**Kick-off: six-wheeled police robot with manipulator arm**

Bomb squads need to inspect, pick up and carry off a suspect object while the operator stays behind cover. We will build them a remote-controlled, battery-powered robot on six wheels, with an arm and a claw. Expect 25 a year. It is a premium product: dependability comes before price.

What it must do:

- Hold 10 kg at full reach, at least 0.5 m ahead of the vehicle. Reach from the floor up to 1.7 m. Grip anything from a wire to 130 mm across.
- Pass a 700 mm doorway. With the arm folded for the van, stay within 1.3 m long and 1.4 m high. Weigh no more than 130 kg.
- Drive at 2 km/h or more, climb a 25 degree van ramp with its payload, turn on the spot on dry concrete, and clear 50 mm under the hull.
- Run 2.5 hours at 24 V and an average of 250 W. Batteries must come out without opening the electronics.
- Work outdoors in rain. No immersion.
- Stop and hold, on the ramp too, when a stop button is pressed or the tether is cut.
- Show the operator the way ahead, the arm's work and the claw.
- Survive being driven with its hand against a wall.
- Bear 200 N downward at its outer edge above the front and rear wheels, because people lean on it.
- Offer two terminals for a 24 V tool, dead until armed with a key of their own.

It plugs into our existing console through the existing 200 m tether: one serial link, one video channel, and a stop loop on 0.5 mm² cores.

We are a small sheet-metal and machine shop. There is no money for dies or moulds, and assembly is by hand.

The designer's answer:

**Where the weight stands**

I start with the ramp. At the mass limit, with payload, 140 × 9.81 × sin 25° = 580 N. On 290 mm tyres that is 580 × 0.145 / 2 = 42 N m a side. A turn on the spot at a friction of 1 asks for about 50 N m a side at the 110 kg that I expect, an estimate still to be tested, so the turn sizes the drive.

The arm's place decides most of the hull. With the shoulder over the middle axle it would reach further forward, but the folded forearm would hang beyond the nose. I put the shoulder 410 mm behind the middle axle. The folded forearm then lies above the hull, and the batteries, 2 × 10.5 kg, go in front as a counterweight to the shoulder and its jack. Stretched out, the payload hangs 0.81 m ahead of the front axle and tips with 80 N m. Even with its centre of mass 100 mm ahead of the middle axle, the 110 kg machine resists with 110 × 9.81 × 0.23 = 248 N m.

I leave out a turntable. The vehicle already turns on the spot, and a turntable would add a large bearing and a cable loop under the whole arm.

**Two motors for six wheels**

A motor in each wheel would avoid chains. At the lip of a ramp, though, one wheel can carry most of its side's traction, so each of the six would have to be nearly as strong as one shared motor. I use one 350 W gearmotor a side. It gives 28 N m, and an 11:22 chain makes that 56 N m, or about 53 after losses. At 50 rpm the tyres run 2.7 km/h. The 1 N m motor brake holds 1 × 30 × 2 = 60 N m a side.

The primary chain pulls 28 / 0.0225 = 1.24 kN and an axle chain up to 53 / 0.0305 = 1.74 kN, a tenth of the 17.8 kN that breaks an 08B. Two more chains link the axles, each with an idler set from outside the closed hull.

Each 20 mm C45 axle runs in a bearing on an inner rib and another outside the wall, with the wheel 65 mm beyond the outer one. Half the loaded machine on one wheel gives 690 N × 65 mm = 45 N m, or 57 MPa. Side force in a turn can add 690 × 0.145 = 100 N m, so 185 MPa; with torque and keyway, the axle's fatigue has to be worked out. The outer bearing's register also centres the axle in its seal.

The hull is 4 mm 5052 sheet, laser-cut, folded and welded. At 25 a year that needs no tooling, but it asks for corner reliefs and for accurate bores made after welding. The seal carriers are therefore welded on as 15 mm pads and then bored. The lugs for the shoulder jack's pin are reamed in line in the same way.

**An arm that holds without power**

The payload alone asks 100 N × 1.55 m = 155 N m at the shoulder, and the arm's weight brings it to an estimated 300. A rotary gearbox with a 100 mm output wheel would carry 6 kN on its teeth. A screw jack on a long lever needs far less, and its worm locks itself. The shoulder jack gives 4 kN. Its lever is 246 mm with the arm stretched out, so 985 N m. With the arm raised the lever shrinks to 50 mm, so 200 N m against an estimated 120. Because the jack is so strong when stretched, the control board limits its current according to the pose.

The elbow jack gives 5 kN on a shortest lever of 42 mm, or 210 N m. The payload asks 85 N m there, and the forearm an estimated 50 more.

The lower arm is two 30 × 30 × 3 tubes of S355. At the cross bar the payload bends them with 100 × 1.185 = 119 N m, and the arm's weight adds about as much. Even without the elbow jack's help, two sections of 2,500 mm³ would see about 48 MPa. A stay ties the jack's levers back to the trunnion. Spherical bearings at the shoulder take up what welding bends.

**The hand against a wall**

At peak torque the wheels push with 2 × 82 / 0.145 = 1,130 N. Across a hand 0.245 m long that is 277 N m, while the pitch motor's worm is rated at 30. A stronger worm would only move the damage along the arm, so I put a slip clutch in the wrist. Two greased 15° cones are pressed into the knuckle by disc springs and set to slip at 36 N m. Hand and payload need about 23. After a slip, the controller finds its zero again at a stop pin.

Wrist roll needs 23 × sin 48° = 17 N m with the hand bent sideways. The motor's 8 N m through 18:42 gears gives about 18, with short peaks of 29. The pinion has its own bush, which relieves the motor's shaft.

In the claw, one worm turns both jaw wheels and locks. Each finger gets about 12.5 N m, which is 200 N in the vees. Serrated steel bars join the tips, so the claw also picks up a wire. Worm and wheels are bought, because cutting and grinding worms for 25 claws makes no sense.

**Rain, cables and the stop loop**

The shoulder jack rises through the lid, and a sliding seal there would have to follow its swing. I leave the slot open instead. A well under it drains through a pipe to the floor, and a welded splash wall parts this wet room from the electronics. Leads cross the wall in cord grips.

The arm's harness leaves the box at a 30-pin plug, is tied to one upright and sends its wrist and claw wires through the hollow roll spindle, where they twist about half a turn each way. The elbow jack's lead climbs the other upright. Three cameras share the tether's one video channel through relays.

The stop loop runs 400 m there and back, about 14 ohm. The contactor's 0.3 A would lose 4.2 V in it. A pilot relay at 17 mA loses 0.24 V, so only its coil hangs on the tether. When the chain opens, the contactor drops and both drive brakes fall in.

**Building it and getting back in**

The welded tub comes first, then axles, motors and chains, then the wired tray and batteries. The box closes over the tray, the lower arm is bolted down, and forearm, wrist and claw follow. Two thumb screws free the front cover over the batteries. With the lid and the rear panel off, four more free the electronics tray, which draws out to the rear.

**Check against the brief**

- Payload: 10 kg in the vees isn't shown. They hold 2 × 200 × √2 × 0.2 = 113 N, but wrist roll has 18 N m for an estimated 17 and needs a stronger motor. 10 kg is missed for thin, flat or wide things at the tips, where 2 × 12.5 / 0.102 × 0.2 = 49 N holds about 5 kg. The claw's motor, worm and worm wheels must give each finger at least three times its 12.5 N m, because twice would leave nothing for a wet or smooth surface. That makes the hand heavier and puts the load further out, so both wrist motors must grow too, and the pitch clutch's setting with them. At their present size the wheels' teeth would carry 37.5 / 0.018 = 2.1 kN instead of 0.7, so the worm, its wheels and the case round them have to be worked out first.
- Reach: met. The grip lies 0.62 m ahead of the front rail, the tips reach the floor, and the grip rises to about 1.98 m.
- Grip: met for wires and boxes; the jaws shut on each other and open to 150 mm. A round thing of 130 mm is to be tested, because the tips reach only just past its middle.
- Doorway: met, 626 mm over the rails.
- Folded: met, about 1,100 mm long and 1,220 high.
- Mass: 110 kg estimated, to be weighed.
- Speed: met, 2.7 km/h.
- Ramp: 42 N m against 53 driving and 60 holding, met.
- Turning on the spot: to be tested. Empty, it sits close to the 53 N m rating. With 10 kg in the claw it asks about 50 × 120 / 110 = 55, which only the short peaks of 82 cover. The motors' heat has to be worked out; if it is too much, the driven sprocket must grow.
- Ground clearance: met, 70 mm before the tyres squash.
- Running time: 625 Wh from a nominal 840. Lead-acid gives less at this rate, so to be tested. Short of 26 Ah at 10.4 A, the batteries must grow.
- Battery access: met, under their own cover.
- Rain: to be tested, since the slots stay open by choice.
- Stop and tether: the circuit and the 60 N m brakes provide for it; a stop on the ramp is to be tested.
- Views: met, one at a time, with cameras in the chin, on the forearm and on the claw.
- Hand against a wall: missed. The clutch protects the pitch drive only; its setting and the rest of the arm are to be tested. With the forearm pointing down and the hand bent sideways, the push twists the roll drive with 1,130 × 0.245 × sin 48° = 206 N m, far over its peak of 29, so that drive needs a slip clutch of its own, set above what the load asks and below what the gears bear. Its springs and its room by the roll gear have to be worked out with the stronger motor, and so does what the roll's stop pins bear when a slip ends at them. With the forearm 60° down and the hand near the floor, the elbow gets 1,130 × 0.74 = 836 N m, but its jack holds 10 kN × 0.068 = 680, and less with the lower arm steeper, so it must be relieved or grow.
- Edge load: to be tested. 200 N in the middle of a rail's side run gives 19 N m and 97 MPa in the 14 × 2 tube. But the run stands about 190 mm outside the line between its feet, so above a wheel the same load puts 38 N m into them and the hull's walls, whose stress has to be worked out first.
- Tool terminals: dead behind their own key and relays, met. Whether 0.5 A, or a pulse of 3.5 A, suits the tool has to be asked.
- Console: the tether socket has pins for link, video and stop loop; their match to the existing plug and signals is to be checked.

I also accept that there are no wheel encoders, so the operator steers by eye.

The model that follows doesn't yet have the stronger claw, the stronger wrist motors, the second clutch or the elbow jack's remedy. All four hold up its release: without them the bomb squads' operators could drop a suspect object or break the arm at a wall.

design.py (build123d, millimetres) builds the pieces and their assembly, and ends with product, the parts list, where each made piece names the folder of its shop programs. Its other words: bodies: what moves as one, the first standing still; joins: how the copies of a body hold; joints: a tree, each at 0 in the pose drawn; stops: copies that meet at the end of a range; loops: pins that close a linkage; couples: gears, screws, belts and cables; rolls: how it runs on the floor; order: each copy with the way it comes from, and how far; show: about six seconds of the product at work; along: threaded on before the wire is fixed; yearly: how many are made in a year; spec: the ratings, loads, sizes and flows of such a product; drives: what moves each axis; tools: tool points with their payload; harnesses: wires and cables with their ends, holds and runs, cut to length. Part 1 of 5:

FILE: design.py
"""Six-wheeled police robot with a two-link arm, a two-axis wrist and a claw. The nose points to -y."""
import math
from contextlib import contextmanager
from functools import cache

from build123d import *


# ---------------------------------------------------------------- standard sizes
PITCH = {3: 0.5, 4: 0.7, 5: 0.8, 6: 1, 8: 1.25, 10: 1.5, 16: 2}  # ISO 261 coarse
CORE = {3: 2.5, 4: 3.3, 5: 4.2, 6: 5, 8: 6.8, 10: 8.5}
CLEAR = {3: 3.4, 4: 4.5, 5: 5.5, 6: 6.6, 8: 9, 10: 11}  # ISO 273 medium
WIDE = {4: 5, 6: 7, 8: 10}  # clearance where bends or welds lie between the holes
KEYWAY = {3: (1.8, 1.4), 5: (3, 2.3), 6: (3.5, 2.8), 8: (4, 3.3)}  # DIN 6885: depth in the shaft and in the hub
KEY_SLIDE = 0.05  # D10, where a hub slides on its key
COUNTERSINK_M3 = 6.8  # ISO 10642
CLINCH = {4: (5.4, 7.9, 2), 5: (6.4, 8.7, 2), 6: (8.7, 11, 4), 10: (14, 17.4, 7.5)}  # hole, body, height
CIRCLIP = {10: (9.6, 1, 1.8), 12: (11.5, 1, 2.1), 25: (23.9, 1.2, 3)}  # DIN 471: groove, thickness, width
BEND_R = {2: 2.5, 3: 4, 4: 5}  # inside radius by sheet thickness
RUN = 0.04  # comes off a shaft that runs in a bush
SLIP = 0.02  # comes off a shaft that slides into a hub
SHELL_PLAY = 0.8  # on each side of a folded, coated shell that drops over another; its screws spring the free walls together
PRESS, BUSH_PRESS = 0.02, 0.04  # what an N7 or P7 seat lies under its size, and the interference of an s7 bush in an H7 seat
DOWEL_OVER = 0.01  # ISO 8734, m6
SIDES = (-1, 1)
THIN_T, LUG_T, VENT = 2, 6, 4  # light sheet, welded lugs, vent holes of welded tubes
FOAM_T, GASKET_GAP, GASKET_W, GASKET_SPACER = 3, 2, 8, (6.4, 12)  # closed-cell foam is squeezed by a third, down to spacer rings
GLAND_D, GLAND_PITCH, GLAND_THREAD, GLAND_SEAL, GLAND_H = 16, 1.5, 8, 10, 18  # IEC 62444 cable gland

# ---------------------------------------------------------------- wheels and chain drive
TYRE_D, TYRE_W, TRACK = 290, 90, 516
RIM_SEAT, RIM_D, RIM_W, RIM_T, RIM_WEB = 127, 156, 64, 2, 18  # 5 inch split rim; its web lies outboard of the middle
VALVE_R, WHEEL_PCD, HUB_PILOT = 57, 54, 30
RIM_PCD, RIM_STUD_L = 88, 15  # four studs hold the halves together against the tube, on the hub or off it
CHAIN_PITCH, ROLLER_D, LINK_H = 12.7, 8.5, 11.8  # ISO 606 08B-1
AXLE_PITCH = 26 * CHAIN_PITCH
AXLE_Z = TYRE_D / 2
AXLES = {"front": -AXLE_PITCH, "middle": 0, "rear": AXLE_PITCH}
INNER_TILT = {"front": 90, "middle": 35, "rear": 35}  # slant of each inner bearing's bolt line
BEARING_BOLTS, BEARING_FLANGE, BEARING_H, BEARING_W, GRUB_Z = 90, 12, 33.3, 31, 28.5  # UCFL204
SPIGOT_D, SPIGOT_L, SPIGOT_PCD, SPIGOT_FLANGE = 62, 5, 78, 7  # UCFC204, the outer bearing
CARRIER_W, CARRIER_T, REGISTER_L, SEAL_D = 80, 15, 5.5, 42
AXLE_D, AXLE_THREAD, AXLE_RELIEF = 20, 16, (13, 4)
LAND_D, LAND_CONE = 30, (27.3, 3.5)  # the seal's track, and its lead-in to DIN 3760
AXLE_IN, LAND_IN, AXLE_OUT = 49, 157, 303  # from the middle of the hull
HUB_OUT = TRACK / 2 + RIM_WEB - RIM_T
AXLE_KEYS, AXLE_KEY_L = (129, 243), 50
CHAIN_MOTOR, CHAIN_IN, CHAIN_OUT, TOOTH_W = 110, 130, 150, 7.2  # the three chain planes
SPROCKET_SEAT, SPROCKET_COLLAR, COLLAR_X = 36, 44, CHAIN_IN + 8
MOTOR_TEETH, DRIVEN_TEETH, LINK_TEETH = 11, 22, 15
PRIMARY_C = 95.85  # centres of a chain of 32 pitches
MOTOR_Y, MOTOR_BOLTS, MOTOR_SLIDE, PLUG_HOLE = AXLE_PITCH - PRIMARY_C, (64, 84), 6.5, 10
MOTOR_INSET, MOTOR_OUTLET = 39, (-98, 16)  # the motor's axis behind the mounting face, and where its leads leave
IDLER_TEETH, IDLER_BORE, IDLER_RING, IDLER_W, IDLER_BEHIND = 10, 10, 14.8, 8, 70  # on a 6000 bearing, behind each chain's forward axle
TENSIONERS = {"front": (CHAIN_OUT, IDLER_BEHIND - AXLE_PITCH), "rear": (CHAIN_IN, IDLER_BEHIND)}
TENSIONER_Z, TENSIONER_LIFT, TENSIONER_SLOT = 99, 32, 12  # the whole lift takes up one pitch of chain
DOUBLER, DOUBLER_T = (44, 80, 186), {"front": 0, "rear": 8}  # width, from, to; it backs the wall under the long stud
STUD_FOOT, STUD_BODY, STUD_SHOULDER, STUD_TENON, STUD_RELIEF, STUD_L = (36, 5), 26, (13, 1.5), 3.5, (7.7, 3.5), 22
PRIMARY_LOOP = ((0, 0, DRIVEN_TEETH), (PRIMARY_C, 0, MOTOR_TEETH))  # x, y and teeth, clockwise; a wheel outside the loop counts its teeth negative
AXLE_LOOP = ((0, 0, LINK_TEETH), (AXLE_PITCH, 0, LINK_TEETH), (AXLE_PITCH - IDLER_BEHIND, TENSIONER_Z - AXLE_Z, -IDLER_TEETH))

# ---------------------------------------------------------------- hull
TUB_T, TUB_X, FLOOR_Z, DECK_Z, NOSE_Y, TAIL_Y = 4, 168, 70, 194, -396, 441
KNEE_Z, CHIN_Y, TAIL_Z, WALL_Z, LEDGE_X = 135, -340, 218, 268, 140
TUB_PATH = [(NOSE_Y, DECK_Z - 4.5), (NOSE_Y, KNEE_Z), (CHIN_Y, FLOOR_Z), (TAIL_Y, FLOOR_Z), (TAIL_Y, TAIL_Z)]
SOLE_Z, WALL_X = FLOOR_Z + TUB_T, TUB_X - TUB_T  # inside faces of floor and wall
RIB_X, RIB_Z, RIB_TAB_Z = 85, 198, 210
SPIGOT_X = TUB_X + CARRIER_T - SPIGOT_L
HUB_IN = SPIGOT_X + BEARING_H
LAND_OUT = HUB_IN - BEARING_W
TUNNEL, TUNNEL_WALL, TUNNEL_END, TUNNEL_Z = (50, 40), 3, -347, 108  # the ground camera looks ahead from its end
BOX_T, BOX_Y, BOX_TOP = 3, 23, 392
BOX_X, ROOF_Z, LID_Z, LID_END = TUB_X + SHELL_PLAY + BOX_T, BOX_TOP - BOX_T, BOX_TOP + GASKET_GAP + BOX_T, 376
LID_SLOT = (102, 314, 46)  # from, to, width
WELL_X, WELL_FLOOR = 32, [(325, ROOF_Z), (112, 210), (80, 210), (80, 226)]  # the rain from the slot runs down to a sump
DRAIN_D, DRAIN_WALL, DRAIN_Y, DRAIN_END = 12, 1.5, 95, SOLE_Z + 3  # the sump's pipe ends over a hole in the floor
FLOOR_DRAINS = [(0, DRAIN_Y)] + [(s * x, BOX_Y) for s in SIDES for x in (40, 120)]
SPLASH_Y, SPLASH_Z = 122, RIB_Z + 2  # a wall parts the open room behind the slots from the electrics
SPLASH_BUSHES, BATTERY_BUSH, LARGE_BUSH_HOLE = {"shoulder": (-128, 258), "camera": (145, 305)}, (100, 280), 22
HATCH_X, HATCH_Y, HATCH_R = (54, 138), (136, 288), 12  # a hand hole on each side of the well, under the lid
LID_SCREWS = [(s * 140, y) for s in SIDES for y in (55, 360)]
POST_FEET = [(39, 140), (39, 268)]
HATCH_SCREWS = [(s * x, y) for s in SIDES for x, y in (*POST_FEET, (153, 210))]  # they hold the lid down on its gaskets
LEAD_X, LEAD_SLOT = 58, (215, 315, 34)  # the battery lead's slot: from, to, width
FRONT_SCREW = (100, 375)
DECK_SCREWS = [(s * 149, y) for s in SIDES for y in (-66, 6)]
BOX_SCREWS = [(83, 252), (320, 252)]
ARM_SOCKET, ARM_PLUG_LEAN = (150, 350), 24  # in the far side of the box
BREAKERS = {"Key": (250, 345), "Arm": (290, 345)}  # beside it
COVER_T, COVER_X = 2, 157
COVER_PATH = [(-81, DECK_Z), (-81, 298), (-227, 298), (NOSE_Y - COVER_T - SHELL_PLAY, 233), (NOSE_Y - COVER_T - SHELL_PLAY, 176)]
COVER_SCREW, COVER_PLUG = (-111, 259), (-30, -107)
COVER_GRIP, COVER_GRIP_AT = (16, 50), (-173, 290)
BATTERY = (130, 195, 165)  # size U1
BATTERY_POST, RING_T, NOSE_CLIP = (40, 75, 8), 1, (-310, 197)
BAY_FRONT, BAY_REAR, STRAP_SCREW_Y = -287, -88, -310
MAT, PAD, PAD_SQUEEZE = (250, 185, 5), (30, 180, 8), 2.5  # rubber under the batteries, foam under their strap
STRAP_Z = SOLE_Z + MAT[2] + BATTERY[2] + PAD[2] - PAD_SQUEEZE
PEDESTAL_W, PEDESTAL_T = 70, 15
PEDESTAL_Z = ROOF_Z - PEDESTAL_T
PANEL_X, PANEL_Y, PANEL_OVER = BOX_X - 0.3, TAIL_Y + GASKET_GAP, 3  # the rear panel seats on the pedestal and laps the top of the box
ANCHOR_Y, ANCHOR_Z, ANCHOR_W, ANCHOR_H = 27, 190, 20, 40
LEAD_BUNDLE, LEAD_POST_X, LEAD_POST_L = 13, 73.5, 45  # the battery lead and the post of its clip
PANEL_LOW = [(s * 100, 205) for s in SIDES]
PANEL_HIGH = [(s * 100, PEDESTAL_Z + PEDESTAL_T / 2) for s in SIDES]
STOP_AT, KEY_AT, ARMING_AT, TETHER_AT, CHARGE_AT = [(x, 330) for x in (100, 40, -10, -60, -110)]
EYE_AT = (TETHER_AT[0], PEDESTAL_Z + PEDESTAL_T / 2)  # takes the pull of the tether
TRAY_Z, TRAY_X, TRAY_Y = RIB_TAB_Z + 15, 140, (148, 432)
TRAY_MOUNTS = [(s * 118, y) for s in SIDES for y in (160, 412)]
TRAY_LIP, TRAY_TIES = 24, [(y, 17) for y in (190, 230, 270, 350)]
EDGE_TIES = {-1: (-100, TRAY_Y[0] + 7), 1: (-25, TRAY_Y[0] + 7)}  # where the brakes' leads come up
BOARD, BOARD_Y, BOARD_LIFT = (216, 136, 1.6), 358, 10
BOARD_HOLES, BOARD_PEG = [(x, s * 63) for x in (-103, 0, 103) for s in SIDES], (87.3, -59.6)
CONTROLLER_AT, CONTROLLER_HOLES = (-45, 218), [(i * 54, j * 38) for i in SIDES for j in SIDES]
CONTROLLER_POWER, CONTROLLER_SIGNAL, CONTROLLER_MOTORS = (28, 37, 22), (-30, 37, 22), {-1: (-32, -45, 13), 1: (-6, -45, 13)}  # its sockets
CONTACTOR_AT, CONTACTOR_HOLES = (76, 185), [(s * 32, 0) for s in SIDES]
STUD_PITCH = 26
BUS_AT, BUS_HOLES, BUS_H = (76, 258), [(s * 32, 0) for s in SIDES], 20
POST_T = 3
POST_PATH, POST_Y = [(28, LID_Z), (54, LID_Z), (74, 490), (97, 490)], (120, 280)
POSTS = [(87, 145), (87, 255)]
POST_PANEL, POST_PANEL_HOLES = (160, 80, 3), [(i * 70, j * 28) for i in SIDES for j in SIDES]
LID_GLAND, LID_BUSH = (86, 200), (-62, 355)
RAIL_D, RAIL_WALL, RAIL_R, RAIL_X, RAIL_Z = 14, 2, 25, 306, 308
FOOT_T, FOOT_HOLES, FOOT_EDGE = 4, [(s * 16, 17) for s in SIDES], 10  # the rails' welded feet
RAIL_OFF = FOOT_T + RAIL_D / 2
FRONT_RAIL = [(TUB_X + RAIL_OFF, -60, 130), (TUB_X + RAIL_OFF, -60, RAIL_Z), (RAIL_X, -60, RAIL_Z), (RAIL_X, -447, RAIL_Z), (238, -518, 261), (115, NOSE_Y - RAIL_OFF, 168)]
REAR_RAIL = [(BOX_X + RAIL_OFF, 48, 210), (BOX_X + RAIL_OFF, 48, RAIL_Z), (RAIL_X, 48, RAIL_Z), (RAIL_X, 430, RAIL_Z), (212, 508, RAIL_Z), (115, TAIL_Y + RAIL_OFF, 168)]
FRONT_FOOT_Z, REAR_FOOT_Z, END_FOOT_X = 156, 236, 62

# ---------------------------------------------------------------- lower arm: x along it, y to the rear, z across
SHOULDER_Y, SHOULDER_Z, LOWER_L, LOWER_RISE = 410, 430, 700, 78
SHOULDER_RANGE, ELBOW_RANGE = (-75, 15), (-75, 35)  # from the pose as drawn; up is positive
UPRIGHT, UPRIGHT_WALL, UPRIGHT_R, UPRIGHT_X, UPRIGHT_OVER, CROSS_BAR = 30, 3, 4.5, 116, 26, 365
PIVOT_D, PIVOT_SEAT, BOSS_D, TRUNNION_D = 20, 26, 25, 30
BLOCK_X, BLOCK_T, BLOCK_BOLT, BLOCK_TOP = 147, 20, 22, 20
BALL_BORE, BALL_D, BALL_W, RACE_D, RACE_W = 17, 25, 14, 30, 10  # ISO 12240-1 spherical plain bearing GE17
RACE_LIP = (26, 4)  # bore and thickness of the block's shoulder
BALL_X = BLOCK_X + BLOCK_T / 2 - RACE_LIP[1] - RACE_W / 2
BOSS_IN, BOSS_OUT, BOSS_BOLT, BOSS_BOLT_D = 98, 146, 139, 5.2
LEVER_T, LEVER_X, LEVER_PIN = 6, 21, (200, 170)
STAY_T, STAY_W, BRIDGE_D, BRIDGE_AT = 10, 16, 16, (180, 193)
SHOULDER_FOOT, LUG_X = (60, 240), 13  # the shoulder actuator's pin in the hull
ELBOW_FOOT = (360, -35)
JACK_PIN, JACK_TUBE, JACK_ROD = 12, 40, 25
JACK_DEAD, JACK_CASE, JACK_WORM, JACK_NUT = 153, (30, 76), 54, (78, 98)  # closed length less the stroke; heights above the foot pin
SHOULDER_JACK = dict(stroke=250, neck=45, foot=2 * LUG_X - 1, head=2 * LEVER_X - 1, outlet=((38, -10, 44), (1, 0, 0)))
ELBOW_JACK = dict(stroke=125, neck=35, foot=2 * LEVER_X - 1, head=59, outlet=((0, 33, 86), (0, 0, 1)))
ARM_TIE, BUSH_HOLE = 560, 13
POWER_BUNDLE, ARM_BUNDLE, WRIST_BUNDLE, THIN_BUNDLE, FINE_BUNDLE = 12, 9, 6, 5, 4

# ---------------------------------------------------------------- forearm: x along it, y upward, z across
FORE_RISE, FORE_OFFSET, FORE_L = 36, 66, 650
PLATE_T, PLATE_X, PLATE_TOP = 6, 30, 128
CRANK_PIN = (65, -36)
ELBOW_HUB_D, ELBOW_HUB_X, ELBOW_SPIGOT = 38, 91, 30
ELBOW_BORE, ELBOW_SEAT_L = 24, 18
STRAP_T, STRAP_ANGLE, STRAP_BOLT = 3, 38, 108
HOUSING = (270, 370)  # the roll bearings' housing
HOUSING_BORE, ROLL_SEATS, ROLL_BEARING_W = 40, (47 - PRESS, 47 + SLIP), 12  # 6005: the rear one is tight in the housing, the front one on the spindle
EAR_L, PINION_BUSH = 24, (22, 18)  # the housing's ear carries the pinion's bush and the camera box
STOP_PIN, STOP_R, STOP_ANGLE, STOP_X = (5, 24), 34, 45, 378  # two pins that end the wrist's roll
HOUSING_SCREWS = [(x, FORE_OFFSET + s * 22) for x in (295, 345) for s in SIDES]
ROLL_MODULE, ROLL_TEETH, PINION_TEETH, ROLL_BACKLASH = 1.25, 42, 18, 0.12
GEAR_W, PINION_W, PINION_HUB, PINION_HUB_D, CENTRE_PLAY = 12, 14, 10, 18, 0.2
ROLL_MOTOR = (228, FORE_OFFSET + ROLL_MODULE * (ROLL_TEETH + PINION_TEETH) / 2 + CENTRE_PLAY)
MOUNT_T, ROLL_PILOT, ROLL_SHAFT, ROLL_BOLT_R = 12, 25, 10, 17.5
MOUNT_SCREWS = [(ROLL_MOTOR[0] + MOUNT_T / 2, y) for y in (92, 116)]
SPINDLE_D, SPINDLE_BORE, SPINDLE_END, SPINDLE_SHOULDER = 25, 12, 236, 31
GEAR_X, GEAR_HUB, GEAR_KEY_L, PINION_X, PINION_JOURNAL, PINION_RELIEF = 253, (38, 12), 22, 242, 20, 13.5
TUBE_D, TUBE_WALL, TUBE_X, COLLAR_D = 50, 3, (384, 570), 56
TUBE_SCREW, TUBE_HOLE, DIAGONALS = 18, 6.2, (45, 135, 225, 315)
BEARER_X, BEARER_SHIFT, BEARER_HOLE = 90, 6, 21
BELLY_SCREWS = [(x, s * 22) for x in (308, 358) for s in SIDES]
FORE_CLIP, FORE_CLIP_ANGLE, BELLY_CLIP = (33, 50), 55, (172, -11.5)
CAMERA_BOX, CAMERA_HALF, CAMERA_TOP, LENS_Y, HOOD_X = (75, 310), 60, 192, 158, (70, 372)
CAMERA_SCREW = 262
HOOD_SCREWS = [(x, 179) for x in (100, 250)]
LAMP_AT, LAMP_X = (288, 144), 130
LAMP_PLATE, LAMP_PLATE_T, LAMP_PLATE_AT = 46, 4, (282, 156)
CHEEK_T, CHEEK_X, HEAD_END = 10, 22.2, 618
CHEEK_SEAT, WRIST_JOURNAL, WRIST_SEAT = TUBE_X[1] + 4, 25, 32
HEAD_BORE, WRIST_HOLE_X = 14, TUBE_X[1] + 24
CHEEK_SCREWS = [(x, s * 9) for x in (-67, -45) for s in SIDES]
CHEEK_DOWEL, CHEEK_DOWELS = (5, 16), [(-70, 0), (-39, 0)]
PITCH_BOLTS = [(29 * math.cos(math.radians(a)), 29 * math.sin(math.radians(a))) for a in (-15, 90, 195)]
ROLL_RANGE, PITCH_RANGE, CLAW_RANGE = (-162.5, 180.5), (-16, 80), (-3.75, 41)

# ---------------------------------------------------------------- hand: x along it, y upward, z across
HAND_ROLL, HAND_DROP, GRIP_X, WRIST_SHAFT = -9, 32, 200, 16
HAND_D, HAND_FLAT, HAND_END, HAND_FLANGE = 42, 18.5, 100, 64
KNUCKLE_X, KNUCKLE_HALF, PITCH_KEY_L = (-16, 54), 24, 56
PITCH_STOP, PITCH_STOP_R, PITCH_SLOT = (8, 60), 24.5, 9  # the knuckle's horns meet a dowel that spans the cheeks
HAND_TAIL = PITCH_STOP_R - PITCH_SLOT / 2
# Slip clutch: two disc springs press two greased cones into the knuckle with 2.8 kN. The cap's screw is set until the hand
# slips at 36 N m: over the 33 that its motor gives, and the 23 of hand and payload
CONE_D, CONE_L, CONE_ANGLE, CONE_END = 30, 10, 15, 33
CONE_NOSE = CONE_D - 2 * CONE_L * math.tan(math.radians(CONE_ANGLE))
DISC_SPRING, DISC_FREE, DISC_FITTED = (31.5, 16.3, 1.75), 2.45, 2.08  # DIN 2093 A
CAP_D, CAP_T, CAP_Z = 32, 4, CONE_END + 2 * DISC_FITTED
PITCH_SHAFT_END, PITCH_SHOULDER = CAP_Z - 0.6, 22
HAND_BORES, HAND_PORT, CLAW_PILOT, CLAW_BOLT_R = [(34, 56.5), (27, 15.5)], 41, 19, 13.5  # diameters and places
HAND_CLIP = (41, 17)
DISC_BORE, DISC_RECESS = 9, 2.5
CASE_X, CASE_HALF, CASE_Z, CASE_WALL, CASE_PILOT = (104, 162), 52, 28, 6, 36
CASE_ROOM, CASE_PILOT_L, JAW_SEAT, WORM_PORT, WORM_SEAT, DOWEL_DEPTH = (42, 32), 2.5, 18, 22, 12, 5.5
CASE_BOLTS = [(i * 26.5, j * 8) for i in SIDES for j in SIDES]
CASE_LID_SCREWS = [(112, 38), (112, -38), (158, 6), (158, -6)]
CASE_DOWELS = [(119, 46), (156, -45)]
CLAW_LENS, CLAW_LENS_DIP = (158, 66), 30  # the claw camera looks down between the plates of the upper finger
CLAW_CAMERA_SCREWS, CLAW_CAMERA_FOOT = [(118, s * 12) for s in SIDES], 3
WORM_MODULE, WORM_D, WHEEL_TEETH, WHEEL_W = 1.5, 18, 24, 12
WORM_LEAD = math.pi * WORM_MODULE
WORM_THREAD, WORM_GRUB, WORM_BORE, WORM_BACKLASH, WHEEL_PIN = 11, -25, 8, 0.15, 13
WORM_TAIL, WORM_HUB, WORM_JOURNAL, THRUST_WASHER = -30.3, (18, -19.5), (-10, 32), (8.2, 15, 1.5)
JOURNAL_PRESS, JOURNAL_SEAT_L, JOURNAL_CHAMFER = 0.025, 23, 0.8  # r6 where the journal sits in the worm
JAW = (138, (WORM_D + WORM_MODULE * WHEEL_TEETH) / 2)
JAW_SHAFT, JAW_FLATS, FINGER_T, FINGER_Z = 12, 9, 6, 31  # the fingers are alike, and their tips meet
FINGER_SPACER, SPACER_D, TIP_SCREWS = (195, 64), 16, [(232, 27), (222, 43)]
BITE_X, BITE_Y, BITE_SCREW = (235, 245), (7, 19), (240, 14)  # section of the jaw bar between each finger's tips
SERRATION, SERRATION_DEPTH = 2.5, 1
GROOVES = [BITE_X[0] + SERRATION * (k + 0.5) for k in range(4)]
FINGER_STOP, FINGER_STOP_D, FINGER_STOP_L = (JAW[0] + 4, 0), 18, FINGER_Z + FINGER_T - CASE_Z
PIPE_D, PIPE_L, PIPE_CAP = 60, 270, 76

X, Y, Z = Vector(1, 0, 0), Vector(0, 1, 0), Vector(0, 0, 1)


# ---------------------------------------------------------------- frames and features
def facing(at, way, x=None):
    return Location(Plane(at, x_dir=x, z_dir=way))


def point(frame, *at):
    return (frame * Pos(*at)).position


def heading(frame, *way):
    return point(frame, *way) - frame.position


def polar(r, degrees):
    return r * math.cos(math.radians(degrees)), r * math.sin(math.radians(degrees))


def link_frame(at, rise):
    return facing(at, -X, (0, *polar(1, 180 - rise)))


LOWER = link_frame((0, SHOULDER_Y, SHOULDER_Z), LOWER_RISE)
FORE = link_frame(point(LOWER, LOWER_L, 0), FORE_RISE)
WRIST = FORE * Pos(FORE_L, FORE_OFFSET) * Rot(HAND_ROLL, 0, 0)
HAND = WRIST * Rot(0, 0, -HAND_DROP)
CHIN = facing((0, (NOSE_Y + CHIN_Y) / 2, (KNEE_Z + FLOOR_Z) / 2), (0, FLOOR_Z - KNEE_Z, NOSE_Y - CHIN_Y), X)
POST_SLOPE = Vector(POST_PATH[2][0] - POST_PATH[1][0], 0, POST_PATH[2][1] - LID_Z).normalized()
POST_FACE = facing(Vector(POST_PATH[1][0], sum(POST_Y) / 2, LID_Z) + POST_SLOPE * 54, POST_SLOPE.cross(Y), -Y) * Pos(0, 0, POST_T)


def rod(d, z0, z1, mode=Mode.ADD):
    with Locations((0, 0, (z0 + z1) / 2)):
        Cylinder(d / 2, abs(z1 - z0), mode=mode)


def bore(d, z0, z1):
    rod(d, z0, z1, Mode.SUBTRACT)


def block(xs, ys, zs, mode=Mode.ADD):
    with Locations(tuple(sum(span) / 2 for span in (xs, ys, zs))):
        Box(*(abs(b - a) for a, b in (xs, ys, zs)), mode=mode)


def tapped(d, depth):
    """A blind thread down from z = 0, drilled two and a half pitches deeper."""
    bore(d, -depth, 0)
    bore(CORE[d], -depth - 2.5 * PITCH[d], 0)


def holes(d, spots):
    with Locations(*spots):
        Circle(d / 2, mode=Mode.SUBTRACT)


def pierce(plane, d, spots, reach):
    """Holes square to a plane, to both sides of it."""
    with Locations(*[Location(plane) * Pos(*spot) for spot in spots]):
        bore(d, -reach, reach)


def outline(*corners, broken=False):
    """A polygon; a third number at a corner is its radius, or its chamfer if broken."""
    spots = [c[:2] for c in corners]
    if sum(a[0] * b[1] - a[1] * b[0] for a, b in zip(spots, spots[1:] + spots[:1])) < 0:
        spots.reverse()
    with BuildSketch() as shape:
        Polygon(*spots, align=None)
        for x, y, size in [c for c in corners if len(c) > 2]:
            (chamfer if broken else fillet)(shape.vertices().sort_by_distance((x, y, 0))[0], size)
    return shape.sketch


def half_section(*corners):
    """The section of a turned piece: (diameter, z) or (diameter, z, chamfer)."""
    return Plane.XZ * outline(*[(c[0] / 2, *c[1:]) for c in corners], broken=True)


def beside(path, t):
    """The path that runs t to the left of this one."""
    spots = [Vector(*p) for p in path]
    lefts = [Z.cross(b - a).normalized() for a, b in zip(spots, spots[1:])]
    return [tuple(p + (a + b) * (t / (1 + a.dot(b))))[:2] for p, a, b in zip(spots, lefts[:1] + lefts, lefts + lefts[-1:])]


def folded(path, t):
    """The section of a sheet that lies left of the path, with its bend radii."""
    spots, other, r = [Vector(*p) for p in path], beside(path, t), BEND_R[t]
    lefts = [(b - a).cross(c - b).Z > 0 for a, b, c in zip(spots, spots[1:], spots[2:])]
    near = [(*p, r + t * left) for p, left in zip(path[1:], lefts)]
    far = [(*p, r + t * (not left)) for p, left in zip(other[1:], lefts)]
    return outline(path[0], *near, path[-1], other[-1], *far[::-1], other[0])


def involute(module, teeth, backlash, shift=0):
    """A 20 degree spur outline with a tooth on +x; shift moves its flanks outward."""
    pitch, angle = module * teeth / 2, math.radians(20)
    base, root, tip = pitch * math.cos(angle), pitch - 1.25 * module, pitch + module + shift / 2
    thick = math.pi * module / 2 + 2 * shift * math.tan(angle) - backlash

    def half(r):
        rolled = math.acos(min(base / r, 1))
        return math.degrees(thick / (2 * pitch) + math.tan(angle) - angle - math.tan(rolled) + rolled)

    start = max(base, root)
    radii, edges = [start + (tip - start) * f for f in (0, 0.1, 0.3, 0.6, 1)], []
    for turn in [360 * k / teeth for k in range(teeth)]:
        for s in SIDES:
            edges.append(Edge.make_spline([Vector(polar(r, turn + s * half(r))) for r in radii]))
            if base > root:
                edges.append(Edge.make_line(polar(root, turn + s * half(root)), polar(base, turn + s * half(root))))
        edges.append(Edge.make_three_point_arc(*[polar(tip, turn + s * half(tip)) for s in (-1, 0, 1)]))
        edges.append(Edge.make_three_point_arc(*[polar(root, turn + a) for a in (half(root), 180 / teeth, 360 / teeth - half(root))]))
    return Face(Wire.combine(edges, 1e-5)[0])


def keyseat(width, length):
    """The room of a DIN 6885 A key, down from z = 0 and along x."""
    depth = KEYWAY[width][0]
    block((width / 2 - length / 2, length / 2 - width / 2), (-width / 2, width / 2), (-depth, 1), Mode.SUBTRACT)
    with GridLocations(length - width, 0, 2, 1):
        bore(width, -depth, 1)


def bolt_line(axle):
    dy, dz = polar(BEARING_BOLTS / 2, INNER_TILT[axle])
    return [(AXLES[axle] + s * dy, AXLE_Z + s * dz) for s in SIDES]


def round_the_tube(z, d):
    return [facing((*polar(d / 2, a), z), (*polar(1, a), 0)) for a in DIAGONALS]


def pitch_radius(teeth):
    return CHAIN_PITCH / 2 / math.sin(math.pi / teeth)


def rounded(xs, ys, r):
    return outline((xs[0], ys[0], r), (xs[1], ys[0], r), (xs[1], ys[1], r), (xs[0], ys[1], r))


def tensioner_slot(y):
    half, end = TENSIONER_SLOT / 2, TENSIONER_SLOT / 2 + 1.5
    return rounded((y - half, y + half), (TENSIONER_Z - end, TENSIONER_Z + TENSIONER_LIFT + end), 3)


MOTOR_HOLES = [(MOTOR_Y + i * MOTOR_BOLTS[0] / 2, AXLE_Z + j * MOTOR_BOLTS[1] / 2) for i in SIDES for j in SIDES]
MOTOR_SLOTS = [(y - MOTOR_SLIDE / 2, z) for y, z in MOTOR_HOLES]
DRIVER_HOLES = [(y - 2, z) for y, z in MOTOR_HOLES]  # the motors' screws are reached through the walls
SPIGOT_BOLTS = [polar(SPIGOT_PCD / 2, a) for a in DIAGONALS]
CHIN_INSIDE = Plane(CHIN).offset(-TUB_T)
TUNNEL_MOUTH = CHIN_INSIDE.intersect(Axis((0, 0, TUNNEL_Z), Y))
FRONT_FEET = ([facing((s * TUB_X, FRONT_RAIL[0][1], FRONT_FOOT_Z), X * s, Z * s) for s in SIDES]
              + [facing((s * END_FOOT_X, NOSE_Y, FRONT_RAIL[-1][2]), -Y, -X) for s in SIDES])
REAR_FEET = ([facing((s * BOX_X, REAR_RAIL[0][1], REAR_FOOT_Z), X * s, Z * -s) for s in SIDES]
             + [facing((s * END_FOOT_X, TAIL_Y, REAR_RAIL[-1][2]), Y, X) for s in SIDES])
FRONT_POST_HOLES, REAR_POST_HOLES = ([tuple(point(feet[0], *hole))[1:] for hole in FOOT_HOLES] for feet in (FRONT_FEET, REAR_FEET))
NOSE_HOLES, TAIL_HOLES = ([tuple(point(foot, *hole))[::2] for foot in feet[2:] for hole in FOOT_HOLES] for feet in (FRONT_FEET, REAR_FEET))
COLLAR_PIN = facing((*polar(-14, STOP_ANGLE), STOP_X), (*polar(-1, STOP_ANGLE), 0))
BEARER_END = (BEARER_X - BEARER_SHIFT, PLATE_TOP - 8)
BEARER_TOPS = [(x, s * BEARER_HOLE) for x in (BEARER_X + BEARER_SHIFT, HOUSING[0] + EAR_L / 2) for s in SIDES]


# ---------------------------------------------------------------- made pieces: hull
@cache
def make_tub():
    """One folded sheet; its corner seams are TIG welded, and the reliefs in the floor stay open as drains."""
    corner_z, step_y, ledge_z = FLOOR_Z + 12, BOX_Y + 4, DECK_Z - 9
    with BuildPart() as tub:
        extrude(Plane.YZ * folded(TUB_PATH, TUB_T), WALL_X - 0.4, both=True)  # floor, nose and tail
        for s in SIDES:
            block((s * (WALL_X - 7), s * TUB_X), (NOSE_Y, TAIL_Y), (FLOOR_Z, corner_z + 4), Mode.SUBTRACT)  # corner reliefs
            block((s * (WALL_X - 6), s * TUB_X), (NOSE_Y, NOSE_Y + TUB_T), (ledge_z - 1, DECK_Z), Mode.SUBTRACT)
            with Locations(CHIN):
                block((s * (WALL_X - 7), s * TUB_X), (-45, -20), (-TUB_T, 0), Mode.SUBTRACT)
        bilge = [(-TUB_X, corner_z + 8), (-TUB_X, FLOOR_Z), (TUB_X, FLOOR_Z), (TUB_X, corner_z + 8)]
        extrude(Plane.XZ.offset(12 - TAIL_Y) * folded(bilge, TUB_T), TAIL_Y - CHIN_Y - 19)
        wall = outline((CHIN_Y - 10, corner_z), (TAIL_Y, corner_z), (TAIL_Y, WALL_Z, 4), (step_y, WALL_Z, 4), (step_y, ledge_z - 6, 2.5),
                       (step_y - 6, ledge_z - 6, 2.5), (step_y - 6, ledge_z), (NOSE_Y, ledge_z), (NOSE_Y, KNEE_Z, 9))
        for s in SIDES:
            extrude(Plane.YZ.offset(s * WALL_X) * wall, s * TUB_T)
            ledge = [(s * TUB_X, ledge_z - 3), (s * TUB_X, DECK_Z), (s * LEDGE_X, DECK_Z)][::s]
            extrude(Plane.XZ.offset(6 - step_y) * folded(ledge, TUB_T), step_y - 6 - NOSE_Y)
        pierce(Plane.YZ, SEAL_D - 5, [(y, AXLE_Z) for y in AXLES.values()], TUB_X)
        pierce(Plane.YZ, PLUG_HOLE, DRIVER_HOLES, TUB_X)
        for _, y in TENSIONERS.values():
            extrude(Plane.YZ * tensioner_slot(y), TUB_X, both=True, mode=Mode.SUBTRACT)
        pierce(Plane.XY.offset(FLOOR_Z), DRAIN_D, FLOOR_DRAINS, TUB_T)
        pierce(Plane.YZ, CLINCH[6][0], FRONT_POST_HOLES + REAR_POST_HOLES + BOX_SCREWS, TUB_X)
        pierce(Plane.XY.offset(DECK_Z), CLINCH[5][0], DECK_SCREWS, TUB_T)
        pierce(Plane.XZ.offset(-NOSE_Y), CLINCH[6][0], NOSE_HOLES, TUB_T)
        pierce(Plane.XZ.offset(-TAIL_Y), CLINCH[6][0], PANEL_LOW + TAIL_HOLES, TUB_T)
        with BuildSketch(CHIN_INSIDE.shift_origin(TUNNEL_MOUTH)):
            RectangleRounded(43, 44, 3)  # window of the ground camera
        extrude(amount=TUB_T, mode=Mode.SUBTRACT)
    return tub.part


def main_rib(s):
    """Carries two inner bearings, a gearmotor and the tray"""
    front, rear, top = BAY_REAR + TUB_T, TAIL_Y - TUB_T, ANCHOR_Z + ANCHOR_H + 6
    with BuildPart() as rib:
        with BuildSketch(Plane.YZ.offset(s * RIB_X)):
            add(outline((front, SOLE_Z), (rear - 10, SOLE_Z), (rear, SOLE_Z + 10), (rear, RIB_Z), (ANCHOR_Y + 60, RIB_Z, 10),
                        (ANCHOR_Y + ANCHOR_W + 7, top, 4), (ANCHOR_Y, top), (ANCHOR_Y, DECK_Z - 4), (front, DECK_Z - 4)))
            with Locations((MOTOR_Y - MOTOR_SLIDE / 2, RIB_Z)):
                SlotCenterToCenter(2 * (RIB_Z - AXLE_Z), 26, rotation=90, mode=Mode.SUBTRACT)  # the motor's shaft drops in here
            with Locations(*MOTOR_SLOTS):
                SlotCenterToCenter(MOTOR_SLIDE + 1, CLEAR[6], mode=Mode.SUBTRACT)  # they take up one pitch of the primary chain
            holes(30, [(AXLES[axle], AXLE_Z) for axle in ("middle", "rear")])
            holes(CLINCH[10][0], bolt_line("middle") + bolt_line("rear"))
        extrude(amount=s * TUB_T)
        mounts = [m for m in TRAY_MOUNTS if m[0] * s > 0]
        tab = [(s * RIB_X, RIB_Z - 2), (s * RIB_X, RIB_TAB_Z), (mounts[0][0] + s * 10, RIB_TAB_Z)][::-s]
        for _, y in mounts:
            extrude(Plane.XZ.offset(-y) * folded(tab, TUB_T), 14, both=True)
        pierce(Plane.XY.offset(RIB_TAB_Z), CLINCH[4][0], mounts, TUB_T)
    return rib.part


@cache
def make_left_rib():
    return main_rib(1)


@cache
def make_right_rib():
    return main_rib(-1)


@cache
def make_nose_rib():
    top, knee, chin = beside(TUB_PATH, TUB_T)[:3]
    with BuildPart() as rib:
        with BuildSketch():
            add(outline(top, (*knee, 12), (*chin, 12), (BAY_FRONT - TUB_T, SOLE_Z), (BAY_FRONT - TUB_T, 208), (top[0] + 30, 208, 10)))
            holes(30, [(AXLES["front"], AXLE_Z)])
            holes(CLINCH[10][0], bolt_line("front"))
            holes(CLEAR[5], [NOSE_CLIP])
        extrude(amount=TUB_T)
    return rib.part


@cache
def make_nose_bulkhead():
    """Front wall of the battery bay, with side stops and the strap's seat"""
    face, half = BAY_FRONT - TUB_T, BATTERY[0] + 3 + TUB_T
    with BuildPart() as wall:
        block((12 - half, half - 12), (face, BAY_FRONT), (SOLE_Z, STRAP_Z - 12))
        stops = [(-half, face + 34), (-half, face), (half, face), (half, face + 34)]
        extrude(Plane.XY.offset(SOLE_Z + 52) * folded(stops, TUB_T), 50)
        seat = [(BAY_FRONT, STRAP_Z - 20), (BAY_FRONT, STRAP_Z), (STRAP_SCREW_Y - 13, STRAP_Z)]
        extrude(Plane.YZ * folded(seat, TUB_T), 20, both=True)
        pierce(Plane.XY.offset(STRAP_Z), CLINCH[6][0], [(0, STRAP_SCREW_Y)], TUB_T)
    return wall.part


@cache
def make_battery_bulkhead():
    """Rear wall of the battery bay; the cover's thumb screws go into its ears"""
    face, half, (screw_y, screw_z) = BAY_REAR + TUB_T, COVER_X - COVER_T - SHELL_PLAY, COVER_SCREW
    with BuildPart() as wall:
        block((4 - LEDGE_X, LEDGE_X - 4), (BAY_REAR, face), (SOLE_Z, screw_z + 18))
        ears = [(half, screw_y - 15), (half, face), (-half, face), (-half, screw_y - 15)]
        extrude(Plane.XY.offset(screw_z) * folded(ears, TUB_T), 18, both=True)
        for s in SIDES:  # sloped horns lead the cover down onto the ears
            horn = [(120, 18), (LEDGE_X - 4, 18), (LEDGE_X - 4, 22), (half, 22), (half, 24), (half - 6, 35, 2), (120, 35, 4)]
            extrude(Plane.XZ.offset(-face) * outline(*[(s * x, screw_z + z, *r) for x, z, *r in horn]), TUB_T)
        block((-15.3, 15.3), (BAY_REAR, face), (STRAP_Z - 0.5, STRAP_Z + TUB_T), Mode.SUBTRACT)  # the strap hooks in here
        with BuildSketch(Plane.XZ.offset(-face)):
            with Locations((LEAD_X, screw_z + 18)):
                RectangleRounded(36, 74, 12)  # cable notch
        extrude(amount=TUB_T, mode=Mode.SUBTRACT)
        pierce(Plane.YZ, CLINCH[6][0], [COVER_SCREW], COVER_X)
    return wall.part


@cache
def make_battery_strap():
    with BuildPart() as strap:
        with BuildSketch():
            add(outline((-15, -13, 4), (15, -13, 4), (15, BAY_REAR + 5 - STRAP_SCREW_Y, 1), (-15, BAY_REAR + 5 - STRAP_SCREW_Y, 1)))
            holes(CLEAR[6], [(0, 0)])
        extrude(amount=TUB_T)
    return strap.part


@cache
def make_seal_carrier():
    """Welded pad; the register of the UCFC204 centres the axle in its 30 x 42 x 7 seal"""
    with BuildPart() as pad:
        with BuildSketch():
            RectangleRounded(CARRIER_W, CARRIER_W, 12)
            holes(SEAL_D, [(0, 0)])
            holes(10, SPIGOT_BOLTS)
        extrude(amount=CARRIER_T)
        bore(SPIGOT_D, CARRIER_T - REGISTER_L, CARRIER_T)
        chamfer([face.inner_wires().sort_by(SortBy.LENGTH)[-1].edge() for face in pad.faces().filter_by(Plane.XY).sort_by(Axis.Z)[1:]], 0.5)
    return pad.part


@cache
def make_camera_tunnel():
    """Rectangular tube, mitred to the inside of the chin; it keeps the lens back from what the hull strikes"""
    with BuildPart() as tunnel:
        with BuildSketch(Plane.XZ.offset(-TUNNEL_END)):
            with Locations((0, TUNNEL_Z)):
                Rectangle(*TUNNEL)
                Rectangle(*[size - 2 * TUNNEL_WALL for size in TUNNEL], mode=Mode.SUBTRACT)
        extrude(amount=TUNNEL_END - NOSE_Y)
        split(bisect_by=CHIN_INSIDE, keep=Keep.BOTTOM)
    return tunnel.part


@cache
def make_tunnel_plate():
    with BuildPart() as plate:
        with BuildSketch():
            RectangleRounded(*[size - TUNNEL_WALL for size in TUNNEL], 1.5)
            holes(20.4, [(0, 0)])
        extrude(amount=TUB_T)
    return plate.part


@cache
def make_pedestal_leg():
    with BuildPart() as leg:
        extrude(outline((TAIL_Y - 104, TAIL_Z + 2, 4), (TAIL_Y - 6, TAIL_Z + 2, 4), (TAIL_Y - 6, PEDESTAL_Z),
                        (PANEL_Y - PEDESTAL_W, PEDESTAL_Z), (TAIL_Y - 104, WALL_Z, 10)), LUG_T)
    return leg.part


@cache
def make_pedestal_bar():
    with BuildPart() as bar:
        block((-WALL_X, WALL_X), (-PEDESTAL_W, 0), (0, PEDESTAL_T))
        pierce(Plane.XY, 8, [(i * BLOCK_X, SHOULDER_Y - PANEL_Y + j * BLOCK_BOLT) for i in SIDES for j in SIDES], PEDESTAL_T)
        with Locations(*[facing((x, 0, z - PEDESTAL_Z), Y) for x, z in PANEL_HIGH]):
            tapped(6, 12)
        with Locations(facing((EYE_AT[0], 0, EYE_AT[1] - PEDESTAL_Z), Y)):
            tapped(8, 19)
    return bar.part


@cache
def make_anchor_bar():
    with BuildPart() as bar:
        block((-RIB_X, RIB_X), (0, ANCHOR_W), (0, ANCHOR_H))
        with Locations((LEAD_POST_X, ANCHOR_W / 2, ANCHOR_H)):
            tapped(5, 10)
    return bar.part


@cache
def make_anchor_lug():
    (y, z), rear, top = SHOULDER_FOOT, ANCHOR_Y + ANCHOR_W, ANCHOR_Z + ANCHOR_H
    with BuildPart() as lug:
        with BuildSketch():
            add(outline((rear, ANCHOR_Z + 6), (rear + 8, ANCHOR_Z + 6), (y + 16, z - 10, 10), (y + 16, z + 16, 16),
                        (y - 10, z + 16, 10), (ANCHOR_Y + 4, top + 6), (ANCHOR_Y + 4, top), (rear, top)))
            holes(JACK_PIN, [SHOULDER_FOOT])
        extrude(amount=LUG_T)
    return lug.part


@cache
def make_deck():
    with BuildPart() as deck:
        with BuildSketch():
            with Locations((0, (COVER_PATH[0][0] + BOX_Y) / 2)):
                RectangleRounded(2 * TUB_X - 16, BOX_Y - COVER_PATH[0][0] - 1, 2)
            holes(CLEAR[5], DECK_SCREWS)
        extrude(amount=BOX_T)
    return deck.part


@cache
def make_upper_box():
    mouth, sill = WELL_X - 1, SPLASH_Y - 4
    with BuildPart() as box:
        arch = [(BOX_X, DECK_Z), (BOX_X, BOX_TOP), (-BOX_X, BOX_TOP), (-BOX_X, DECK_Z)]
        extrude(Plane.XZ.offset(-TAIL_Y) * folded(arch, BOX_T), TAIL_Y - BOX_Y)
        with BuildSketch(Plane.XY.offset(BOX_TOP)):
            add(outline((-153, 66, 5), (-120, 66, 5), (-120, 44, 5), (120, 44, 10), (120, sill, 10), (mouth, sill, 5), (mouth, LID_SLOT[1], 20),
                        (-mouth, LID_SLOT[1], 20), (-mouth, sill, 5), (-153, sill, 5)))  # the actuator goes in here
            for s in SIDES:
                add(rounded([s * x for x in HATCH_X], HATCH_Y, HATCH_R))
        extrude(amount=-BOX_T, mode=Mode.SUBTRACT)
        pierce(Plane.XY.offset(BOX_TOP), CLINCH[6][0], LID_SCREWS, BOX_T)
        pierce(Plane.XY.offset(BOX_TOP), CLINCH[4][0], HATCH_SCREWS, BOX_T)
        pierce(Plane.XY.offset(BOX_TOP), BUSH_HOLE, [LID_BUSH], BOX_T)
        pierce(Plane.XY.offset(BOX_TOP), WIDE[8], [(i * BLOCK_X, SHOULDER_Y + j * BLOCK_BOLT) for i in SIDES for j in SIDES], BOX_T)
        pierce(Plane.YZ, WIDE[6], BOX_SCREWS + REAR_POST_HOLES, BOX_X)
        pierce(Plane.YZ.offset(BOX_X), 22.3, [ARM_SOCKET], BOX_T)
        pierce(Plane.YZ.offset(BOX_X), 12.3, BREAKERS.values(), BOX_T)
    return box.part


@cache
def make_box_front():
    (low, high, wide), half = LEAD_SLOT, BOX_X - BOX_T
    with BuildPart() as front:
        with BuildSketch():
            add(outline((-half, DECK_Z), (half, DECK_Z), (half, BOX_TOP - BOX_T, 4.2), (-half, BOX_TOP - BOX_T, 4.2)))
            with Locations((LEAD_X, (low + high) / 2)):
                SlotOverall(high - low, wide, rotation=90, mode=Mode.SUBTRACT)
            holes(CLEAR[5], [FRONT_SCREW])
        extrude(amount=BOX_T)
    return front.part


@cache
def make_lid():
    """It ends ahead of the arm and its slots are open to the rear, so that it comes off forward with the arm standing."""
    (start, _, wide), (bush_x, bush_y) = LID_SLOT, LID_BUSH
    with BuildPart() as lid:
        with BuildSketch() as shape:
            add(outline((-TUB_X, BOX_Y, 3), (TUB_X, BOX_Y, 3), (TUB_X, LID_END), (-TUB_X, LID_END)))
            with Locations((0, LID_END)):
                SlotOverall(2 * (LID_END - start), wide, rotation=90, mode=Mode.SUBTRACT)
            with Locations((bush_x, LID_END)):
                SlotCenterToCenter(2 * (LID_END - bush_y), 20, rotation=90, mode=Mode.SUBTRACT)
            fillet(shape.vertices().group_by(Axis.Y)[-1], 3)
            holes(WIDE[6], LID_SCREWS)
            holes(WIDE[4], HATCH_SCREWS)
            holes(GLAND_D + 0.3, [LID_GLAND])
        extrude(amount=BOX_T)
    return lid.part


@cache
def make_lid_gasket():
    with BuildPart() as gasket:
        with BuildSketch():
            add(rounded(*[(low - GASKET_W, high + GASKET_W) for low, high in (HATCH_X, HATCH_Y)], HATCH_R + GASKET_W))
            add(rounded(HATCH_X, HATCH_Y, HATCH_R), mode=Mode.SUBTRACT)
        extrude(amount=FOAM_T)
    return gasket.part


@cache
def make_well_side():
    (rear, _), (knee, low), _, (front, lip) = WELL_FLOOR
    with BuildPart() as side:
        extrude(outline((front - THIN_T, lip, 2), (front - THIN_T, low - 4, 2), (knee + 2, low - 4, 5), (rear + 6, ROOF_Z), (SPLASH_Y, ROOF_Z), (SPLASH_Y, lip, 5)), THIN_T)
    return side.part


@cache
def make_well_floor():
    with BuildPart() as floor:
        extrude(Plane.YZ * folded(WELL_FLOOR, THIN_T), WELL_X, both=True)
        pierce(Plane.XY.offset(WELL_FLOOR[1][1]), DRAIN_D + 0.2, [(0, DRAIN_Y)], THIN_T)
    return floor.part


@cache
def make_drain_pipe():
    with BuildPart() as pipe:
        rod(DRAIN_D, DRAIN_END, WELL_FLOOR[1][1])
        bore(DRAIN_D - 2 * DRAIN_WALL, DRAIN_END, WELL_FLOOR[1][1])
    return pipe.part

@cache
def make_splash_wall():
    """Welded across the box and round the well; it hangs between the tub's walls to below the tray"""
    half, low, notch = BOX_X - BOX_T, WALL_X - SHELL_PLAY, WELL_X + THIN_T
    side = [(low, SPLASH_Z, 4), (low, WALL_Z + 1), (half, WALL_Z + 1), (half, ROOF_Z, 4.2), (notch, ROOF_Z), (notch, WELL_FLOOR[1][1] + 2)]
    with BuildPart() as wall:
        with BuildSketch():
            add(outline(*side, *[(-x, *rest) for x, *rest in side[::-1]]))
            holes(BUSH_HOLE, SPLASH_BUSHES.values())
            holes(LARGE_BUSH_HOLE, [BATTERY_BUSH])
        extrude(amount=THIN_T)
    return wall.part


def panel_outline(bottom):
    top = BOX_TOP + PANEL_OVER
    return outline((-PANEL_X, bottom, 2), (PANEL_X, bottom, 2), (PANEL_X, top, 7), (-PANEL_X, top, 7))


@cache
def make_rear_panel():
    with BuildPart() as panel:
        with BuildSketch():
            add(panel_outline(DECK_Z))
            holes(WIDE[6], PANEL_LOW + PANEL_HIGH)
            holes(CLEAR[8], [EYE_AT])
            holes(22.3, [STOP_AT, KEY_AT, ARMING_AT, TETHER_AT, CHARGE_AT])  # IEC 60947-5-1 panel holes
        extrude(amount=BOX_T)
    return panel.part


@cache
def make_panel_gasket():
    """The edge of the box and the tub's tail press into it"""
    half = PANEL_X - GASKET_W
    with BuildPart() as gasket:
        with BuildSketch():
            add(panel_outline(TAIL_Z - 6))
            add(rounded((-half, half), (TAIL_Z, ROOF_Z), 2), mode=Mode.SUBTRACT)
        extrude(amount=FOAM_T)
    return gasket.part


@cache
def make_front_cover():
    with BuildPart() as cover:
        extrude(Plane.YZ * folded(COVER_PATH, COVER_T), COVER_X, both=True)
        with BuildSketch(Plane.XZ.offset(-COVER_PATH[0][0])):
            with Locations((LEAD_X, DECK_Z)):
                RectangleRounded(40, 168, 14)  # the cover drops over the battery lead
        extrude(amount=COVER_T, mode=Mode.SUBTRACT)
        pierce(Plane.XY.offset(COVER_PATH[1][1]), PLUG_HOLE, [COVER_PLUG], COVER_T)
    return cover.part


@cache
def make_cover_side():
    foot, *knees, nose = beside(COVER_PATH, COVER_T)
    with BuildPart() as side:
        with BuildSketch():
            add(outline(foot, *[(*knee, 2.7) for knee in knees], (nose[0], DECK_Z)))
            holes(WIDE[6], [COVER_SCREW])
        extrude(amount=COVER_T)
    return side.part


@cache
def make_cover_grip():
    out, long = COVER_GRIP
    with BuildPart() as grip:
        extrude(outline((0, -long / 2), (out, -long / 2, 6), (out, long / 2, 6), (0, long / 2)), BOX_T)
    return grip.part


@cache
def make_electronics_tray():
    def under(at, spots):
        return [(at[0] + x, at[1] + y) for x, y in spots]

    with BuildPart() as tray:
        extrude(Plane.XZ.offset(-TRAY_Y[1]) * folded([(-TRAY_X, TRAY_LIP), (-TRAY_X, 0), (TRAY_X, 0), (TRAY_X, TRAY_LIP)], THIN_T), TRAY_Y[1] - TRAY_Y[0])
        pierce(Plane.YZ, 6, TRAY_TIES, TRAY_X)
        pierce(Plane.XY, 6, EDGE_TIES.values(), THIN_T)
        pierce(Plane.XY, WIDE[4], TRAY_MOUNTS, THIN_T)
        pierce(Plane.XY, 4.2, under((0, BOARD_Y), BOARD_HOLES), THIN_T)
        pierce(Plane.XY, CLINCH[4][0], under(CONTROLLER_AT, CONTROLLER_HOLES) + under(CONTACTOR_AT, CONTACTOR_HOLES) + under(BUS_AT, BUS_HOLES), THIN_T)
    return tray.part


@cache
def make_post_bracket():
    """It stands between the uprights' paths, so that the arm lies down past it."""
    with BuildPart() as bracket:
        extrude(Plane.XZ.offset(-POST_Y[1]) * folded(POST_PATH, POST_T), POST_Y[1] - POST_Y[0])
        pierce(Plane.XY.offset(LID_Z), WIDE[4], POST_FEET, POST_T)
        pierce(Plane.XY.offset(POST_PATH[-1][1]), 8.2, POSTS, POST_T)
        pierce(Plane(POST_FACE), CLINCH[4][0], POST_PANEL_HOLES, POST_T)
    return bracket.part


@cache
def make_post_panel():
    with BuildPart() as panel:
        with BuildSketch():
            RectangleRounded(*POST_PANEL[:2], 3)
            holes(CLEAR[4], POST_PANEL_HOLES)
        extrude(amount=POST_PANEL[2])
    return panel.part


def rail_corners(half):
    return [Vector(*p) for p in half] + [Vector(-x, y, z) for x, y, z in half[::-1]]


def rail(half):
    corners, edges = rail_corners(half), []
    reached = corners[0]
    for before, corner, after in zip(corners, corners[1:], corners[2:]):
        back, on = (before - corner).normalized(), (after - corner).normalized()
        angle = math.acos(back.dot(on)) / 2
        start, end = (corner + way * (RAIL_R / math.tan(angle)) for way in (back, on))
        crown = corner + (back + on).normalized() * (RAIL_R / math.sin(angle) - RAIL_R)
        edges += [Edge.make_line(reached, start), Edge.make_three_point_arc(start, crown, end)]
        reached = end
    with BuildPart() as tube:
        with BuildSketch(Plane(corners[0])):
            Circle(RAIL_D / 2)
            Circle(RAIL_D / 2 - RAIL_WALL, mode=Mode.SUBTRACT)
        sweep(path=Wire([*edges, Edge.make_line(reached, corners[-1])]))
    return tube.part


@cache
def make_front_rail():
    return rail(FRONT_RAIL)


@cache
def make_rear_rail():
    return rail(REAR_RAIL)


@cache
def make_rail_foot():
    """The rail is welded on along the x axis"""
    half, far = (size + FOOT_EDGE for size in FOOT_HOLES[1])
    with BuildPart() as foot:
        with BuildSketch():
            add(outline((-half, -RAIL_D / 2, 4), (half, -RAIL_D / 2, 4), (half, far, 6), (-half, far, 6)))
            holes(WIDE[6] + 0.5, FOOT_HOLES)
        extrude(amount=FOOT_T)
    return foot.part


@cache
def make_control_board():
    with BuildPart() as board:
        with BuildSketch():
            Rectangle(*BOARD[:2])
            holes(3.2, BOARD_HOLES)
            holes(1.8, [BOARD_PEG])  # for the supply header
        extrude(amount=BOARD[2])
    return board.part


# ---------------------------------------------------------------- made pieces: running gear
@cache
def make_axle():
    """The nut clamps wheel hub and bearing ring against the land, whose other end places the sprockets"""
    journal, neck, (relief, wide), (nose, cone) = AXLE_D - SLIP, HUB_OUT + 1, AXLE_RELIEF, LAND_CONE
    with BuildPart() as axle:
        revolve(half_section((0, AXLE_IN), (journal, AXLE_IN, 1), (journal, LAND_IN), (LAND_D, LAND_IN, 0.5), (LAND_D, LAND_OUT - cone), (nose, LAND_OUT),
                             (journal, LAND_OUT), (journal, neck, 1), (relief, neck), (relief, neck + wide), (AXLE_THREAD, neck + wide),
                             (AXLE_THREAD, AXLE_OUT, 1.5), (0, AXLE_OUT)))
        with Locations(*[facing((AXLE_D / 2, 0, z), X, Z) for z in AXLE_KEYS]):
            keyseat(6, AXLE_KEY_L)
    return axle.part


def sprocket_hub(start):
    """A plate wheel is welded to one side of its collar, or to each"""
    seat, inner, outer = SPROCKET_SEAT - 0.1, CHAIN_IN + TOOTH_W / 2, CHAIN_OUT - TOOTH_W / 2
    with BuildPart() as hub:
        revolve(half_section((AXLE_D, start, 1), (seat, start, 0.5), (seat, inner), (SPROCKET_COLLAR, inner), (SPROCKET_COLLAR, outer), (seat, outer),
                             (seat, LAND_IN, 0.5), (AXLE_D, LAND_IN, 1)))
        block((0, AXLE_D / 2 + KEYWAY[6][1]), (-3, 3), (start, LAND_IN), Mode.SUBTRACT)  # DIN 6885 keyway
        with Locations(facing((0, 0, COLLAR_X), X)):
            bore(6, AXLE_D / 2 + KEYWAY[6][1], SPROCKET_COLLAR / 2)
    return hub.part


@cache
def make_single_hub():
    return sprocket_hub(CHAIN_IN - TOOTH_W / 2)


@cache
def make_twin_hub():
    return sprocket_hub(2 * CHAIN_IN - LAND_IN)


@cache
def make_wheel_hub():
    with BuildPart() as hub:
        revolve(half_section((AXLE_D, HUB_IN, 0.3), (36, HUB_IN, 1), (36, HUB_OUT - 12), (72, HUB_OUT - 12, 1), (72, HUB_OUT, 0.5),
                             (HUB_PILOT - 0.1, HUB_OUT), (HUB_PILOT - 0.1, HUB_OUT + 5, 0.5), (AXLE_D, HUB_OUT + 5, 0.3)))
        block((0, AXLE_D / 2 + KEYWAY[6][1]), (-3, 3), (HUB_IN, HUB_OUT + 5), Mode.SUBTRACT)  # DIN 6885 keyway
        with PolarLocations(WHEEL_PCD / 2, 4):
            bore(8, HUB_OUT - 12, HUB_OUT)
    return hub.part


def clip_end(nominal, play, start, way):
    """The corners of a journal's end, with its DIN 471 groove, from where the piece on it ends."""
    d, (groove, clip, _) = nominal - play, CIRCLIP[nominal]
    return [(size, start + way * z, *edge) for size, z, *edge in ((d, 0.4), (groove, 0.4), (groove, 0.5 + clip), (d, 0.5 + clip), (d, 4.5, 1), (0, 4.5))]


def tensioner_stud(name):
    """Its foot stands on the wall at z = 0, its flats slide in the wall's slot, and its nut is outside"""
    seat, tenon, (relief, wide) = WALL_X - TENSIONERS[name][0] - IDLER_W / 2, TENSIONER_SLOT + 2.6, STUD_RELIEF
    tip, neck, body = -STUD_L - DOUBLER_T[name], -STUD_TENON - DOUBLER_T[name], seat - STUD_SHOULDER[1]
    journal = clip_end(IDLER_BORE, SLIP, seat + IDLER_W, 1)
    with BuildPart() as stud:
        revolve(half_section((0, tip), (10, tip, 1), (10, neck - wide), (relief, neck - wide), (relief, neck), (tenon, neck), (tenon, 0), (STUD_FOOT[0], 0), STUD_FOOT,
                             (STUD_BODY, STUD_FOOT[1]), (STUD_BODY, body), (STUD_SHOULDER[0], body), (STUD_SHOULDER[0], seat), (journal[0][0], seat), *journal))
        for s in SIDES:
            block((-tenon, tenon), (s * (TENSIONER_SLOT / 2 - 0.2), s * tenon), (neck, 0), Mode.SUBTRACT)
    return stud.part


@cache
def make_front_tensioner():
    return tensioner_stud("front")


@cache
def make_rear_tensioner():
    return tensioner_stud("rear")


@cache
def make_wall_doubler():
    (wide, low, high), y = DOUBLER, TENSIONERS["rear"][1]
    with BuildPart() as doubler:
        with BuildSketch():
            add(rounded((y - wide / 2, y + wide / 2), (low, high), 8))
            add(tensioner_slot(y), mode=Mode.SUBTRACT)
        extrude(amount=DOUBLER_T["rear"])
    return doubler.part
